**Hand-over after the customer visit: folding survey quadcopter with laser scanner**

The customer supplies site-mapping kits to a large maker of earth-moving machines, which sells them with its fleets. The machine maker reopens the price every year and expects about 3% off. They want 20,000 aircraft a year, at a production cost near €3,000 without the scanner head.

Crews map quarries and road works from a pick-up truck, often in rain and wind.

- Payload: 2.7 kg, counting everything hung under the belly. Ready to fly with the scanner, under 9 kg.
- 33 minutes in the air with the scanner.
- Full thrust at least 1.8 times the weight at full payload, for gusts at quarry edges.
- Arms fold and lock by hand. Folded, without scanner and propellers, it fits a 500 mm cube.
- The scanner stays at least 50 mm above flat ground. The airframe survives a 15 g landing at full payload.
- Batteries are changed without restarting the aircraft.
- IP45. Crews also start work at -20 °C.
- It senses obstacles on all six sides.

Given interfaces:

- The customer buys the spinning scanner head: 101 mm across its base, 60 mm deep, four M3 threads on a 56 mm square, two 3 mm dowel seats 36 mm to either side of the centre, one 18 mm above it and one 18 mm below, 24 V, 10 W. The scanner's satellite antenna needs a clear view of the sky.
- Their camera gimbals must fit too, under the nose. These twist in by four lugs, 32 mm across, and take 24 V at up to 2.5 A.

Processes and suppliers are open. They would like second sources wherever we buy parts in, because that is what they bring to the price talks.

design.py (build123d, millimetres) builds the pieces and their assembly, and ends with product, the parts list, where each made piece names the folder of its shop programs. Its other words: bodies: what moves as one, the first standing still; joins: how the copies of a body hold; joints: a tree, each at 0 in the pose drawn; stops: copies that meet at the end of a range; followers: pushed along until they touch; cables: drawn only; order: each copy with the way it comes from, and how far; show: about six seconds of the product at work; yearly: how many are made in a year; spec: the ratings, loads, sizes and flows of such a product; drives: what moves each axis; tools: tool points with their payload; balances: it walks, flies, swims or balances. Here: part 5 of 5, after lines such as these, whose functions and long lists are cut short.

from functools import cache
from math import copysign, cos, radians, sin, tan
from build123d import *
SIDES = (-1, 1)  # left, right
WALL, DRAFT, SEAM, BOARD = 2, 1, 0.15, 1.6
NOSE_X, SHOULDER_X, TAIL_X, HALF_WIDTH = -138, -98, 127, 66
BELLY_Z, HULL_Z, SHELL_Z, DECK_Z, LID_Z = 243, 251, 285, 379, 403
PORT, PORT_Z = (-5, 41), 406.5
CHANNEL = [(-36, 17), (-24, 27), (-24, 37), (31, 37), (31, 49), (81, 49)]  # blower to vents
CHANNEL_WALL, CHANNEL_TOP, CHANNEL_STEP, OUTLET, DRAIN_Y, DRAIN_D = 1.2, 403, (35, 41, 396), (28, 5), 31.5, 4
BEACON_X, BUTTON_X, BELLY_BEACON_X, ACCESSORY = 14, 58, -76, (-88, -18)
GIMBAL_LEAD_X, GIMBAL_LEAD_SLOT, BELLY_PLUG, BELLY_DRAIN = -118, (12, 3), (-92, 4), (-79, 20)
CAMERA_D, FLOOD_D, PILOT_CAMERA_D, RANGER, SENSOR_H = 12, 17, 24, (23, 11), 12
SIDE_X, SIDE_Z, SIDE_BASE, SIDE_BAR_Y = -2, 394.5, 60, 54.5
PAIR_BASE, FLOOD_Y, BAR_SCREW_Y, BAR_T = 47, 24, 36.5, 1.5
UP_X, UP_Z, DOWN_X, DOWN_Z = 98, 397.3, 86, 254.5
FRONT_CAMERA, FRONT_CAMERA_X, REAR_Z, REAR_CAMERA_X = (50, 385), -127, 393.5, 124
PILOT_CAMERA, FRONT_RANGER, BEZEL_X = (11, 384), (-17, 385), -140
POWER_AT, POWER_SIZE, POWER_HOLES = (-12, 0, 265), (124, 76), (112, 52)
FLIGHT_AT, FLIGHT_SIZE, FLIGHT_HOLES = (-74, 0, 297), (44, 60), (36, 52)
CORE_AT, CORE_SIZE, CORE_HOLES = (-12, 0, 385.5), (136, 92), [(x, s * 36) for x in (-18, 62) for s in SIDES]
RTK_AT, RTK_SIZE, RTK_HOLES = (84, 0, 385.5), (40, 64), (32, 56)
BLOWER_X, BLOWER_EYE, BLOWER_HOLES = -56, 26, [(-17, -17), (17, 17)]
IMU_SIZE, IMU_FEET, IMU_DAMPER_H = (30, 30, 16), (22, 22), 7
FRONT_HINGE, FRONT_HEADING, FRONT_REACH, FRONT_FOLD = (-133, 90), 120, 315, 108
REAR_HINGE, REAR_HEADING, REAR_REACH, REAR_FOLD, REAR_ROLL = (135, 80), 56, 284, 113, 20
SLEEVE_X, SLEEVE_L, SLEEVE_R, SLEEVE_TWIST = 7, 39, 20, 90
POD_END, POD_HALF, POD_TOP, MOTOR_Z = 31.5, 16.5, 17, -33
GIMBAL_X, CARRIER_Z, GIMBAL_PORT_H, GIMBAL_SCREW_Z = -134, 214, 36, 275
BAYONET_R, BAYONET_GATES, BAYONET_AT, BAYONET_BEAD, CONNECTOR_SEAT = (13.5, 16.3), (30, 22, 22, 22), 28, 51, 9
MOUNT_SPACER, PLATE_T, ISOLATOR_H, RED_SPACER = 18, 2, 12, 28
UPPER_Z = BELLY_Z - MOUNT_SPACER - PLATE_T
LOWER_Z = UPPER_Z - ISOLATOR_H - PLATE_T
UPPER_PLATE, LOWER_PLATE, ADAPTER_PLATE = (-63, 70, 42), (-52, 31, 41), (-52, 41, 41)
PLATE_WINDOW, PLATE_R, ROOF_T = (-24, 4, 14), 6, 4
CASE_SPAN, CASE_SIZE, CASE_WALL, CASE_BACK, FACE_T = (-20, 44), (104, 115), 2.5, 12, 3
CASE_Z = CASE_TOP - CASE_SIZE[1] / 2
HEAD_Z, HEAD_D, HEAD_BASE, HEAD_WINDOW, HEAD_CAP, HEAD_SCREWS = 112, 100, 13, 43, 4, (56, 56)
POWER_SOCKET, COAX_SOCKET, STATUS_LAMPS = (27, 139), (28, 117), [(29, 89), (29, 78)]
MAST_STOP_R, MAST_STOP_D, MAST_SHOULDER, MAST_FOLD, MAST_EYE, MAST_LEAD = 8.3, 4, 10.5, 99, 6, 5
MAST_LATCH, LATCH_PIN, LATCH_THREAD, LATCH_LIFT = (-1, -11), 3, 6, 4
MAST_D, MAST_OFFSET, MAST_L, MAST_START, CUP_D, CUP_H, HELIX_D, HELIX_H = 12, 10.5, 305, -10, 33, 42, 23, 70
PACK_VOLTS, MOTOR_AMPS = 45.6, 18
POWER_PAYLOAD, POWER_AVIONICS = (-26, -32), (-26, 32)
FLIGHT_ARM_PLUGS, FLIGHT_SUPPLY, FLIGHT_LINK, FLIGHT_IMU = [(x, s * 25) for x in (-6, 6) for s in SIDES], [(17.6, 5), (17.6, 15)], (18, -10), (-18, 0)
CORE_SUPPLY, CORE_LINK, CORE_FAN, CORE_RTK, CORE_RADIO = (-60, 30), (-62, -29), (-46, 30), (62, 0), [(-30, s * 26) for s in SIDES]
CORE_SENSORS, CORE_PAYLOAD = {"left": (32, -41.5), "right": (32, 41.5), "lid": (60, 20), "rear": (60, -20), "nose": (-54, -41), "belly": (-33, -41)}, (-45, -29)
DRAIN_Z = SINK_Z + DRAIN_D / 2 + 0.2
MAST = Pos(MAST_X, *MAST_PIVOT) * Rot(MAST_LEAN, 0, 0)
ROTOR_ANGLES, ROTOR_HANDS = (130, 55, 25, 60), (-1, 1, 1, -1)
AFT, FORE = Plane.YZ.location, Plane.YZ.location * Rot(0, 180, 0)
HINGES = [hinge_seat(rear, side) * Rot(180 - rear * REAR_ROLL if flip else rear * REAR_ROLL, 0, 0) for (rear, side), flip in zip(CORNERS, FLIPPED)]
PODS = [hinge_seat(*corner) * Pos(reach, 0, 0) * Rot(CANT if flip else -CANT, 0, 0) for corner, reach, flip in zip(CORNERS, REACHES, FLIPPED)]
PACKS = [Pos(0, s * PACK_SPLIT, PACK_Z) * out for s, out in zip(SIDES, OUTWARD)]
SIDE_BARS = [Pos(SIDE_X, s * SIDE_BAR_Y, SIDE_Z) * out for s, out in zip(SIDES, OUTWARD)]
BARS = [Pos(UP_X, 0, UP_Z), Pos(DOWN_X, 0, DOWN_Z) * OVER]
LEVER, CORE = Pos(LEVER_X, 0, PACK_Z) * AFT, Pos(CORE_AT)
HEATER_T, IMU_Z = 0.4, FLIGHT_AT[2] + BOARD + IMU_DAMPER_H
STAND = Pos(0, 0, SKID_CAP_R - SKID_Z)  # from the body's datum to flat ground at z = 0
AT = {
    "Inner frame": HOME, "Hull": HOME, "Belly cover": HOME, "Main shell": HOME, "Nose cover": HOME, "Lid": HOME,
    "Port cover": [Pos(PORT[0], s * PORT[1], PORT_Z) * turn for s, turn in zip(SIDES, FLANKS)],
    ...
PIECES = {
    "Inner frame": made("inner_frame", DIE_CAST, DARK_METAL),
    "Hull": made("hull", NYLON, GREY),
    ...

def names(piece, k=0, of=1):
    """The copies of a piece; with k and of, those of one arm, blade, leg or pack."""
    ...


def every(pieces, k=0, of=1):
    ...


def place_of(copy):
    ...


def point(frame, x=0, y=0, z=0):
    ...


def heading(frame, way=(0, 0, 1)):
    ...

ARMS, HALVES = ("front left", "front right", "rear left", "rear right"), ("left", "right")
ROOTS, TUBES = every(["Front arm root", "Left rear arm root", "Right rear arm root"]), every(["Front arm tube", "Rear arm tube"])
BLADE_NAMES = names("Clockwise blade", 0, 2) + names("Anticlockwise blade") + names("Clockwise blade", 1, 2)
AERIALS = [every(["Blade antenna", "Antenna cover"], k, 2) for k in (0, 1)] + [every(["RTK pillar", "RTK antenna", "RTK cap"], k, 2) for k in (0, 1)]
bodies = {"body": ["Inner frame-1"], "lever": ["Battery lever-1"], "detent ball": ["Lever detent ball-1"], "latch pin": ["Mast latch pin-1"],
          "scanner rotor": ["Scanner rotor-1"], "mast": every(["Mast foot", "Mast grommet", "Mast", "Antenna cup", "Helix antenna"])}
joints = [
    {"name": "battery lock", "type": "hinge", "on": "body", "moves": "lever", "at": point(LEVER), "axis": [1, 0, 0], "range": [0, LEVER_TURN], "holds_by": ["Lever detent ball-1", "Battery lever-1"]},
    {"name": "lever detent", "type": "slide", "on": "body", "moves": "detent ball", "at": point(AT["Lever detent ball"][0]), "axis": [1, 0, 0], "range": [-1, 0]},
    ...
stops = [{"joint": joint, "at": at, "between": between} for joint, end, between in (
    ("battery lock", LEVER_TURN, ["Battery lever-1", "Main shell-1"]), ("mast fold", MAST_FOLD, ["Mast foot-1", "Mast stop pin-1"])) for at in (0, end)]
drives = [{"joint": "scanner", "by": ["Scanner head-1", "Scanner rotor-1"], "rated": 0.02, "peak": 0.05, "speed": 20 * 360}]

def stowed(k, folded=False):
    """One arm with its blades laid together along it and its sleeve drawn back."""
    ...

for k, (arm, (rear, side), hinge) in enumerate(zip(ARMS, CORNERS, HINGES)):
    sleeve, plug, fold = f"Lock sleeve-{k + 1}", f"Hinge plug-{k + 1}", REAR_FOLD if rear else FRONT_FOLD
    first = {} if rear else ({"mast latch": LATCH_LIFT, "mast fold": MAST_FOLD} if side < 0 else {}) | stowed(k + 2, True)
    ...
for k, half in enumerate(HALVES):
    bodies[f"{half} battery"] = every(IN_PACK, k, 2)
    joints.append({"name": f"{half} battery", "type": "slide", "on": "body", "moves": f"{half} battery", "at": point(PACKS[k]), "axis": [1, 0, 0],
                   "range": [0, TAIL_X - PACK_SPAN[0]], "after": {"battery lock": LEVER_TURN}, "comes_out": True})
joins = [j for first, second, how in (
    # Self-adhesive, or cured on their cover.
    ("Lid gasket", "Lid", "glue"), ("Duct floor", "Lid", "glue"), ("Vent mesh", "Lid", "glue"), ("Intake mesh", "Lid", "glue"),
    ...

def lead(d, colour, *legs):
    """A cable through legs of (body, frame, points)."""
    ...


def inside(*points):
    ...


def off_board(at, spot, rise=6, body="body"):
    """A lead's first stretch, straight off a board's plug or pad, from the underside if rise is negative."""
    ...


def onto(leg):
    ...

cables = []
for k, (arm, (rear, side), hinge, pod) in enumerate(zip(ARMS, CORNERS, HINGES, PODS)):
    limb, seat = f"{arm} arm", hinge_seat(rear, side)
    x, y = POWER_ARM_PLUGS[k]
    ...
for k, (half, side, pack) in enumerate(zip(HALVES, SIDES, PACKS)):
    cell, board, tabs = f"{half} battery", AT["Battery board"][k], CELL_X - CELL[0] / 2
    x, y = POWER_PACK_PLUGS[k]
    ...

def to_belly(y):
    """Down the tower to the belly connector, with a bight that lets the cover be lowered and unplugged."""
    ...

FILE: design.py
SENSOR_RUNS = {
    "left": [(16, -46, 399), (6, -51, 403), (SIDE_X, -SIDE_BAR_Y - 3, SIDE_Z + 6.5)], "right": [(16, 46, 399), (6, 51, 403), (SIDE_X, SIDE_BAR_Y + 3, SIDE_Z + 6.5)],
    "lid": [(60, 14, 394), (82, 6, 394), (87, 2, 398), (UP_X - 6.5, 0, UP_Z + 3)], "rear": [(70, -10, 393), (106, -3, 393), (TAIL_X - SENSOR_H, 0, REAR_Z)],
    "nose": [(-90, -32, 394), (BEZEL_X + SENSOR_H, *FRONT_RANGER)], "belly": [(-50, -48, 390), *to_belly(0)]}
cables += [lead(0.3, "orange", off_board(CORE, CORE_SENSORS[face], 5), inside(*run)) for face, run in SENSOR_RUNS.items()]
BRANCHES = [  # of the ribbons, from module to module
    [(UP_X - 6.5, 4, UP_Z + 3), (86, 3, 404), (80, 2, 406.5), point(AT["Power button"][0], 9, z=-3)],
    [point(AT["Power button"][0], -8, z=-3), (34, 0, 406.5), point(AT["Beacon"][0], 6, z=-3)],
    [(DOWN_X - 6.5, 4, DOWN_Z - 4), (60, 8, 247), (30, 12, 245.7), (-30, 12, 245.7), (-70, 13, 247), point(AT["Belly connector"][0], 4, 9, 3)],
    [point(AT["Belly connector"][0], 4, -4, 2), point(AT["Beacon"][1], -9, z=-2)],
    [(TAIL_X - SENSOR_H, -8, REAR_Z - 3), (111, -16, 388), point(AT["Compass"][0], z=3)],
    [(BEZEL_X + SENSOR_H, *FRONT_RANGER), (-118, -9, 385), (-115, 3, 384), point(AT["Pilot camera"][0], z=-20)],
    [point(AT["Belly connector"][0], -4, -4, 3), (-112, 0, 250), (GIMBAL_LEAD_X, 0, BELLY_Z + 4), (GIMBAL_LEAD_X, 0, BELLY_Z - 6), (GIMBAL_X, 0, CARRIER_Z + 6), point(AT["Gimbal connector"][0], z=CONNECTOR_SEAT + WALL)]]
for n, s in enumerate(SIDES):
    for bar in BARS:
        BRANCHES += [[point(bar, -6.5, s * 8, 3), point(bar, -12, s * 16, 3), *(point(bar, x, s * y, 3) for x, y in way)]
                     for way in ([(-9, FLOOD_Y)], [(-13, BAR_SCREW_Y), (-6.5, PAIR_BASE)])]
    BRANCHES += [[point(bar, s * x, z=1) for x in (12.5, SIDE_BASE - 6.5)] for bar in SIDE_BARS]
    BRANCHES += [
        [(TAIL_X - SENSOR_H, s * 6, REAR_Z), (109, s * 20, REAR_Z), (104, s * 42, REAR_Z), (REAR_CAMERA_X - 15.5, s * PAIR_BASE, REAR_Z)],
        [(BEZEL_X + SENSOR_H, *FRONT_RANGER) if s < 0 else point(AT["Pilot camera"][0], z=-20), (-112, s * 30, 385), (-104, s * 44, 385), (FRONT_CAMERA_X + 16.5, s * FRONT_CAMERA[0], FRONT_CAMERA[1])],
        [(SIDE_X, s * (SIDE_BAR_Y + 3), SIDE_Z + 6.5), (PORT[0], s * 50, 402.5), point(AT["USB socket"][n], y=s * 3, z=-5)]]
BRANCHES += [[point(lamp, z=-6), point(lamp, z=-12), (34, -28, CASE_Z - 28)] for lamp in AT["Status lamp"]]
cables += [lead(0.3, "orange", inside(*branch)) for branch in BRANCHES]
cables += [
    lead(2.4, "grey", off_board(POWER_AT, POWER_AVIONICS, 10), inside((-56, 20, 277), (-70, 15, 285), (-58, 14, 292), (-48, 14, 297), (-49, 9, 308)), onto(off_board(FLIGHT_AT, FLIGHT_SUPPLY[0], 10))),
    lead(2.4, "grey", off_board(FLIGHT_AT, FLIGHT_SUPPLY[1], 26), inside((-84, 30, 372), (-85, 30, 390), (-79, 31, 399)), onto(off_board(CORE, CORE_SUPPLY, 9))),
    lead(2, "grey", off_board(FLIGHT_AT, FLIGHT_LINK, 26), inside((-84, -28, 372), (-85, -28, 390), (-78, -29, 396)), onto(off_board(CORE, CORE_LINK, 4))),
    lead(0.3, "orange", off_board(FLIGHT_AT, FLIGHT_IMU, 10), inside((FLIGHT_AT[0] - IMU_SIZE[0] / 2, 0, IMU_Z + 8))),
    lead(1.2, "red", off_board(CORE, (CORE_RTK[0], CORE_RTK[1] + 1.5), 5), inside((60, 4, 393), (RTK_AT[0] - 17, 6, RTK_AT[2] + BOARD))),
    lead(1.5, "red", off_board(CORE, CORE_FAN, 5), inside((BLOWER_X, 20, CORE_AT[2] + 9))),
    lead(0.3, "orange", off_board(CORE, CORE_RTK, 5), inside((60, 0, 393), (RTK_AT[0] - 17, 0, RTK_AT[2] + BOARD))),
    lead(3, "black", off_board(POWER_AT, POWER_PAYLOAD, 11), inside((-56, -28, 278), (-82, -24, 272), (-90, -12, 262), point(AT["Belly connector"][0], y=-9, z=6))),
    lead(3, "black", inside(point(AT["Belly connector"][0], 2, 4, 6), (-88, 3, 259), (-86, -5, 262), (-86, -14, 258), (*ACCESSORY, BELLY_Z + 7.5))),
    lead(2, "grey", off_board(CORE, CORE_PAYLOAD, 6), inside((-56, -42, 396), (-55, -49, 390), *to_belly(-2))),
    lead(DRAIN_D, "white", inside((CHANNEL[1][0] + 1.5, DRAIN_Y, DRAIN_Z), (-30, DRAIN_Y, DRAIN_Z), (-48, 40, 391), (-62, 50, 388), (-68, 50, 376), (-70, 40, 310), (-70, 33, 292),
                                  (-71, 20, 288), (-72, 20, 281), (*BELLY_DRAIN, 262), (*BELLY_DRAIN, BELLY_Z + 6), (*BELLY_DRAIN, BELLY_Z - 1))),  # the air channel's drain hose
    lead(6, "black", inside((*ACCESSORY, BELLY_Z - 16), (-89, -20, 212), (-101, -44, 190), (-111, -63, 170), (-115, -73, 148), (-103, -79, 130), (-73, -79, 127), (-30, -75, 134)),
         ("body", AT["Power plug"][0], [(36, 0, 18), (28, 0, 18)])),
    lead(2.5, "#d9a88c", ("mast", MAST, [(0, -MAST_OFFSET, MAST_START + MAST_L + WALL), (0, -MAST_OFFSET, MAST_START + 10), (0, -MAST_OFFSET, MAST_START - 10)]),
         inside((-98, -70, 107), (-104, -70, 73), (-89, -69, 46), (-62, -68, 39), (-32, -68, 55)), ("body", AT["Antenna plug"][0], [(40, 0, 12), (24, 0, 12)])),
    lead(3, "black", ("body", AT["Power socket"][0], [(0, 0, -8), (0, 0, -12)]), inside((34, -28, POWER_SOCKET[1]))),
    lead(1.8, "black", ("body", AT["Antenna socket"][0], [(0, 0, -8), (0, 0, -13)]), inside((10, -20, 145)), ("body", AT["Scanner receiver"][0], [(-8, 0, 15), (-8, 0, 9)])),
    lead(4, "black", inside((CASE_SPAN[0] - FACE_T, 34, HEAD_Z), (0, 34, HEAD_Z), (CASE_SPAN[1] - 16, 22, HEAD_Z)))]
cables += [lead(0.3, "orange", ("body", AT[module][0], [(6, 0, height), (6, 0, height + 6)]), inside((CASE_SPAN[1] - 16, 6, CASE_Z + z)))
           for module, height, z in (("Scanner inertial unit", 20, 0), ("Scanner receiver", 9, 22), ("Scanner storage", 7, -22))]
for s in SIDES:  # slack steel lanyards round both mount plates catch the scanner if an isolator tears
    inner, outer, low, high = s * (PLATE_WINDOW[2] - 2), s * (UPPER_PLATE[2] + 2), LOWER_Z - 2, UPPER_Z + PLATE_T + 1
    loop = [((inner + outer) / 2, high - 0.4), (outer, high), (outer, low), (inner, low), (inner, high), ((inner + outer) / 2, high - 0.4)]
    cables.append(lead(1.2, "black", inside(*[(sum(PLATE_WINDOW[:2]) / 2, y, z) for y, z in loop])))

UP, DOWN, OUT = (0, 0, 1), (0, 0, -1), (1, 0, 0)


def put(copies, way=UP, travel=20):
    """Steps that bring copies in along a way of their own; those that come the same way share a step."""
    ways = {}
    for copy in names(copies) if isinstance(copies, str) else copies:
        ways.setdefault(tuple(heading(place_of(copy), way)), []).append(copy)
    return [{"put": group, "from": list(way), "travel": travel} for way, group in ways.items()]


def unit(name, steps, frame=Location(), way=UP, travel=60):
    """Built aside, then brought in as one."""
    return [{"group": name, "steps": steps}, {"put": [f"@{name}"], "from": heading(frame, way), "travel": travel}]


def arm_steps(k):
    def fit(piece, way=UP, travel=20):
        return put(names(piece, k, 4), way, travel)

    arm, hinge, pod = ARMS[k], HINGES[k], PODS[k]
    upper, lower = (every(["Bearing outer ring", "Bearing inner ring"], 2 * k + n, 8) for n in (0, 1))
    rotor = fit("Motor bell") + fit("Motor shaft", DOWN, 30) + fit("Magnet ring")
    motor = (fit("Motor base") + put(upper, DOWN) + fit("Bearing spacer", DOWN) + put(lower, DOWN) + put(every(["Stator core", "Stator winding"], k, 4), DOWN)
             + unit(f"{arm} bell", rotor, pod, DOWN, 30) + fit("Preload washer") + fit("Shaft washer") + fit("Shaft screw")
             + fit("Pod saddle") + fit("Motor screw", UP, 45) + fit("Phase grommet") + fit("Bridge pad"))
    controller = fit("Speed controller") + [step for copy in names("Board collar", k, 4)[::-1] for step in put([copy], DOWN, 85)]
    lamp = fit("Lamp lens") + fit("Lamp board", DOWN) + fit("Lamp screw")
    top = fit("Pod cover") + [{"put": names("Pod seal", k, 4), "in_place": "poured"}] + unit(f"{arm} lamp", lamp, pod, OUT, 20) + [step for copy in AERIALS[k] for step in put([copy], UP, 80)]
    plug = fit("Hinge plug") + fit("Arm grommet", OUT, 45) + fit("Hinge bush")
    sleeve = {"put": names("Lock sleeve", k, 4), "from": heading(hinge, OUT), "travel": 45, "turn": {"at": point(STAND * hinge), "axis": heading(hinge, OUT), "angle": -SLEEVE_TWIST}}
    return unit(f"{arm} arm", put([ROOTS[k]]) + unit(f"{arm} plug", plug, hinge, OUT) + fit("Hinge pin", UP, 40) + fit("Hinge clip", (-1, 0, 0))
                + [sleeve] + unit(f"{arm} stop", fit("Stop ring") + fit("Sleeve O-ring"), hinge, OUT, 20) + put([TUBES[k]], OUT, 45)
                + unit(f"{arm} controller", controller, pod, OUT, 90) + unit(f"{arm} motor", motor, pod, DOWN, 30) + fit("Speed controller screw")
                + unit(f"{arm} pod top", top, pod) + fit("Clamp screw", UP, 16), travel=40)


def propeller_steps(k):
    layers = [names("Propeller hub", k, 4), names("Lower blade washer", k, 4), BLADE_NAMES[2 * k:2 * k + 2]]
    layers += [names(piece, k, 4) for piece in ("Upper blade washer", "Blade spring washer", "Hub plate", "Blade screw")]
    return unit(f"{ARMS[k]} propeller", [step for layer in layers for step in put(layer)], PODS[k], DOWN, 30) + put(names("Hub screw", k, 4))


def leg_steps(k):
    def fit(piece, way=UP, travel=40):
        return put(names(piece, k, 2), way, travel)

    steps = fit("Skid tee") + fit("Skid", UP, 190) + fit("Skid cap", DOWN) + fit("Strut") + fit("Leg collar", UP, 70) + fit("Leg ferrule", UP, 60)
    return unit(f"{HALVES[k]} leg", steps, AT["Strut"][k], DOWN, 50)


def pack_steps(k):
    def fit(piece, travel=70):
        return put(names(piece, k, 2), UP, travel)

    # The socket is soldered while the case is still empty; the cells' pads and plug lie at the board's upper edge.
    steps = fit("Battery case") + put(names("Battery board", k, 2), (0, 1, 0), 60) + fit("Pack socket", 20) + fit("Heater film") + fit("Cell stack") + fit("Cell pad")
    return unit(f"{HALVES[k]} pack", steps + fit("Battery cover") + fit("Charge gauge"), PACKS[k], OUT, 190)


def in_turn(*pieces, way=UP, travel=20):
    return [step for piece in pieces for step in put(piece, way, travel)]


def sensor_row(k):
    steps = in_turn(names("Sensor bar", k, 2), names("Stereo camera", k, 4), names("Floodlamp", k, 2), names("Ranger", k, 6))
    return unit(("upper", "lower")[k] + " sensors", steps, BARS[k], DOWN, 25) + put(names("Sensor bar screw", k, 2))


lid = (put("Lid") + in_turn("Vent mesh", "Intake mesh") + in_turn(["Beacon-1"], "Power button", names("USB socket")[:2], way=DOWN) + sensor_row(0) + put("Port cover") + in_turn("Lid gasket", "Duct floor", way=DOWN))
belly = put("Belly cover") + in_turn(["Beacon-2"], ["USB socket-3"], way=DOWN) + in_turn("Belly grommet", "Belly connector") + sensor_row(1)
nose = put("Nose cover") + [{"put": names("Nose seal"), "in_place": "poured"}] + put(names("Corner camera", 0, 2)) + in_turn("Pilot camera", ["Ranger-5"], way=DOWN, travel=50)
core = in_turn("Core board", "Vision processor", "Radio module", "Heat sink spacer", "Thermal pad", "Blower", names("Cooling screw", 1, 2))
flight = in_turn("Flight board", "Inertial module damper", "Inertial module")
shell = put("Main shell") + [{"put": names("Floor seal"), "in_place": "poured"}] + in_turn("Lever insert", every(["Lever detent", "Lever detent ball"]), "Pack buffer", "Compass", names("Corner camera", 1, 2))
for copy in names("Stereo camera", 1, 2) + ["Ranger-3", "Ranger-4", "Ranger-6"] + names("Contact block"):
    shell.append({"put": [copy], "path": [heading(place_of(copy), (0, 0, -20)), [0, 0, 110]]})
shell += in_turn("Contact block screw", "Contact seal", travel=12) + [{"put": names("Side sensor bar"), "from": list(UP), "travel": 30}]
gimbal = (put("Gimbal port") + put("Gimbal connector", UP, 45) + put("Gimbal carrier") + put("Gimbal port screw") + put("Gimbal damper") + put("Gimbal bracket", UP, 30))
front = in_turn("Scanner front plate", "Head dowel", every(["Scanner head", "Scanner window", "Scanner rotor"]), "Head screw", "Scanner inertial unit", "Scanner receiver", "Scanner storage", "Module screw", ["Scanner gasket-1"])
back = put("Scanner back") + in_turn("Scanner computer", "Computer screw") + put(["Scanner gasket-2"], DOWN)
case = (in_turn("Scanner housing", "Power socket", "Antenna socket", "Status lamp", "Type plate")
        + unit("scanner front", front, FORE) + put("Front plate screw") + unit("scanner back", back, AFT) + put("Back screw"))
mount = (put("Adapter plate") + in_turn("Red spacer", "Lower spacer screw") + put("Scanner roof", DOWN) + in_turn("Mast stop pin", every(["Mast latch", "Mast latch pin"]))
         + unit("scanner case", case, way=DOWN) + put("Roof screw") + unit("isolated plate", in_turn("Lower mount plate", "Isolator", "Lower isolator screw"))
         + in_turn("Upper spacer screw", "Upper mount plate", "Upper isolator screw", "Mount spacer"))
mast = in_turn("Mast foot", "Mast", "Antenna cup", "Helix antenna", travel=45) + put("Mast grommet", DOWN)
order = (put("Inner frame") + in_turn("Power board", "Power board screw") + [step for k in range(4) for step in arm_steps(k)]
         + put("Lower root screw") + put("Hull", UP, 60) + put("Upper root screw")
         + [{"put": [f"Leg socket-{k + 1}"], "from": [0, s, 0], "travel": 30} for k, s in enumerate(SIDES)] + put("Socket screw")
         + unit("shell", shell) + in_turn("Shell screw seal", "Shell screw", "Trunk gland", travel=130) + unit("flight controller", flight, travel=120) + put("Flight board screw", UP, 120)
         + unit("core", core) + in_turn("Core board screw", "RTK receiver", "RTK receiver screw", travel=30)
         + unit("cooler", in_turn("Air channel", "Heat sink")) + in_turn(names("Cooling screw", 0, 2), "Channel roof")
         + unit("nose", nose, FORE) + in_turn("Nose screw seal", "Nose screw", travel=30) + unit("lid", lid) + in_turn("Lid screw seal", "Lid screw")
         + unit("belly", belly, way=DOWN) + in_turn("Belly screw", "Accessory plug") + unit("gimbal mount", gimbal, FORE, travel=130) + in_turn("Bracket foot screw", "Bracket ear screw", travel=14)
         + leg_steps(0) + leg_steps(1) + unit("scanner mount", mount, way=DOWN, travel=40) + put("Mount screw", UP, 32)
         + unit("mast", mast, FORE, travel=12) + in_turn("Mast spring washer", "Mast bolt", travel=28) + put("Mast nut", UP, 10)
         + in_turn("Power plug", "Antenna plug", travel=8)
         + [step for k in range(4) for step in propeller_steps(k)] + pack_steps(0) + pack_steps(1) + in_turn("Battery lever", "Lever spring washer", "Lever screw"))


def running(turns):
    return {f"{arm} rotor": hand * 360 * turns for arm, hand in zip(ARMS, ROTOR_HANDS)} | {"scanner": 90 * turns}


def folding(*words):
    pose = stowed(0) | stowed(1) | stowed(2) | stowed(3)
    return {joint: value for joint, value in pose.items() if any(word in joint for word in words)}


FOLDS = [{f"{arm} fold": REAR_FOLD for arm in ARMS[2:]}, {f"{arm} fold": FRONT_FOLD for arm in ARMS[:2]}]
STOWING = [folding("rotor"), folding("blade", ".turn") | {"mast latch": LATCH_LIFT}, folding(".slide") | {"mast fold": MAST_FOLD}, *FOLDS]

product = {
    "name": "Folding survey quadcopter with laser scanner",
    "yearly": 20000,
    "pieces": PIECES, "bodies": bodies, "joins": joins, "joints": [joint | {"at": point(STAND, *joint["at"])} for joint in joints], "stops": stops, "drives": drives, "cables": cables, "order": order,
    "followers": [{"joint": "lever detent", "between": ["Lever detent ball-1", "Battery lever-1"], "toward": 1}],
    "tools": [{"on": "Upper mount plate-1", "at": point(STAND, z=UPPER_Z), "payload_kg": 2.7}],  # the scanner, its mount and its mast count toward it
    "balances": True,  # it flies
    "show": [{"move": move, "seconds": 0.5} for move in STOWING + [dict.fromkeys(move, 0) for move in reversed(STOWING)]]
            + [{"move": running(1), "seconds": 1}, {"move": running(12), "seconds": 3, "steady": True}],
    "spec": {"grams": 8000, "volts": PACK_VOLTS, "watts": 900, "ip": 45, "run_hours": 0.55, "hot": dict.fromkeys(names("Heater film"), 35),
             "loads": [{"on": f"Motor base-{k + 1}", "newtons": 44, "way": heading(pod), "at": point(STAND * pod, z=MOTOR_Z)} for k, pod in enumerate(PODS)]},
}
